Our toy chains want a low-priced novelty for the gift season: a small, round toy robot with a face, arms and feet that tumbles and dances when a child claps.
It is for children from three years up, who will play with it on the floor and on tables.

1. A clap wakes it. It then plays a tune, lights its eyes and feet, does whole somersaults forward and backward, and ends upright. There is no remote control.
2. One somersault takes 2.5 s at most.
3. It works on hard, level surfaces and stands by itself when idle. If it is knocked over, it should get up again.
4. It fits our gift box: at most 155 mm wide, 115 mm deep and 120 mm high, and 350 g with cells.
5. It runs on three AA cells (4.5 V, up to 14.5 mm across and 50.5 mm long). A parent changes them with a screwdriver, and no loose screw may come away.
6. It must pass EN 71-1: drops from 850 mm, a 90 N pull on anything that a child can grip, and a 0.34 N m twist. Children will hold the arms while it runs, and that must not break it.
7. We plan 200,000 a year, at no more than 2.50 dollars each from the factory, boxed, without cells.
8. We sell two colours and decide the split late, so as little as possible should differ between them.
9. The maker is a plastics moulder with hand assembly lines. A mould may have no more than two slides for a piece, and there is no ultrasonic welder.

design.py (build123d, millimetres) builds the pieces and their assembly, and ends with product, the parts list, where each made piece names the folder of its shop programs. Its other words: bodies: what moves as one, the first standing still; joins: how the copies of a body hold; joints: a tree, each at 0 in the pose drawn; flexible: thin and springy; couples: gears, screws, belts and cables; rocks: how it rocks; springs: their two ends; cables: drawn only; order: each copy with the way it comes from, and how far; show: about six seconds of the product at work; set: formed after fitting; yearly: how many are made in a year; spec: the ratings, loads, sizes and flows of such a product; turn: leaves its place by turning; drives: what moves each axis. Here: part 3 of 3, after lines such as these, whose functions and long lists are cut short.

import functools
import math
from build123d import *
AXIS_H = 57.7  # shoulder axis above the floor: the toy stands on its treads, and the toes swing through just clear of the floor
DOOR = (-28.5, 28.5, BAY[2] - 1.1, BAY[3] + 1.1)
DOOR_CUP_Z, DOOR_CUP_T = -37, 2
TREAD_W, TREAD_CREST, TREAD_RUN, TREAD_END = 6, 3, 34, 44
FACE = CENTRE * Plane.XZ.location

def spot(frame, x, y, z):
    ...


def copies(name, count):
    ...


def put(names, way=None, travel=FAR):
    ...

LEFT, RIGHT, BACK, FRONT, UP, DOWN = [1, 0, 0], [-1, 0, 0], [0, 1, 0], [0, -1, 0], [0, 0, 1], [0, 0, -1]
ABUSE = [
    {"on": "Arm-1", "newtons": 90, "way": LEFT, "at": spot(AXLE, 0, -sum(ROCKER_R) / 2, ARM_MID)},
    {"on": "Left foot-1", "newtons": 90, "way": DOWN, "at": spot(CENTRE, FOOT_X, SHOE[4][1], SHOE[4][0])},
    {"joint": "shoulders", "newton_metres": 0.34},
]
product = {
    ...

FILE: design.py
    "order": [
        {"group": "clutch", "steps": [put("Output gear-1"), put("Clutch spring-1", LEFT, 30), put("Clutch washer-1", LEFT, 30), put("Clutch dog-1", RIGHT, 30)]},
        {"group": "shaft", "steps": [put("Shaft-1"), put("Arm hub-1", LEFT, 40)]},
        {"group": "motor", "steps": [put("Motor-1, Motor shaft-1"), put("Motor pinion-1", RIGHT, 15)]},
        {
            "group": "gearbox",
            "steps": [
                put("Gearbox case-1"),
                put(copies("Gear pin", 3), RIGHT, 30),
                put("@shaft", LEFT, 80),
                put("@clutch", RIGHT, 70),
                *(put(copy, RIGHT) for copy in ("@motor", "Third gear-1", "Second gear-1", "First gear-1", "Gearbox lid-1", copies("Gearbox screw", 3), "Arm hub-2")),
                put("Motor capacitor-1", LEFT, 40),
            ],
        },
        *(
            step
            for k, side in ((1, "Left"), (2, "Right"))
            for step in (
                {"group": f"sole {k}", "steps": [put(f"Sole-{k}"), put(f"Foot LED-{k}", UP, 15)]},
                {"group": f"foot {k}", "steps": [put(f"{side} foot-1"), put(f"{side} foot lens-1", UP, 20), put(f"@sole {k}", DOWN, 25)]},
            )
        ),
        {
            "group": "face",
            "steps": [
                put("Front shell-1"),
                *(put(copy, BACK) for copy in ("Visor-1", "Eye mask-1", copies("Mask screw", 3), "Eye diffuser-1", "Eye board-1", "Board screw-1, Board screw-2", "Speaker-1", "Main board-1", "Board screw-3, Board screw-4")),
                put("@foot 1", DOWN, 30),
                put("@foot 2", DOWN, 30),
                put(copies("Foot screw", 2), BACK, 30),
            ],
        },
        {"group": "microphone", "steps": [put("Microphone sleeve-1"), put("Microphone-1", FRONT, 10)]},
        put("Rear shell-1"),
        put(copies("Double contact", 2) + copies("Single contact", 2), BACK, 45),
        put("Cell ribbon-1", BACK, 45),
        *(put(copy, FRONT) for copy in ("Door insert-1", "Power switch-1, Power switch lever-1", "@microphone", "@gearbox", "@face")),
        put(copies("Shell screw", 4), BACK, 70),
        *(put(f"{name}-{k}", way, 35) for k, way in ((1, LEFT), (2, RIGHT)) for name in ("Arm", "Arm screw", "Shoulder cover")),
        put(copies("Cell", 3), BACK, 45),
        put("Screw retainer-1", BACK, 25),
        {"put": ["Battery door-1"], "turn": {"at": spot(FACE, 0, DOOR[2] - 5, DOOR_CUP_Z - 2), "axis": LEFT, "angle": -5}, "path": [[0, 2.2, 2.6], [0, 40, 0]]},
        put("Door screw-1", BACK, 25),
    ],
    # Its centre of mass lies 4 mm under the shaft: it rights itself from a lean of 30 degrees, and rolls down slopes over 2 degrees.
    "rocks": {"axis": LEFT, "centre": [0, 0, AXIS_H], "range": [-TREAD_RUN, TREAD_RUN]},
    "show": [
        {"light": True, "seconds": 0.5},
        {"move": {"shoulders": 20}, "seconds": 0.5},
        {"move": {"shoulders": 0, "rock": -7}, "seconds": 0.5},
        {"move": {"shoulders": -360, "rock": 12}, "seconds": 2.1},
        {"move": {"shoulders": 0, "rock": -15}, "seconds": 2.1},
        {"move": {"rock": 0}, "seconds": 0.5},
    ],
    "spec": {"size": [145, 100, 105], "grams": 275, "volts": 4.5, "watts": 2, "use": "toy", "drop_mm": 850, "loads": ABUSE},
}
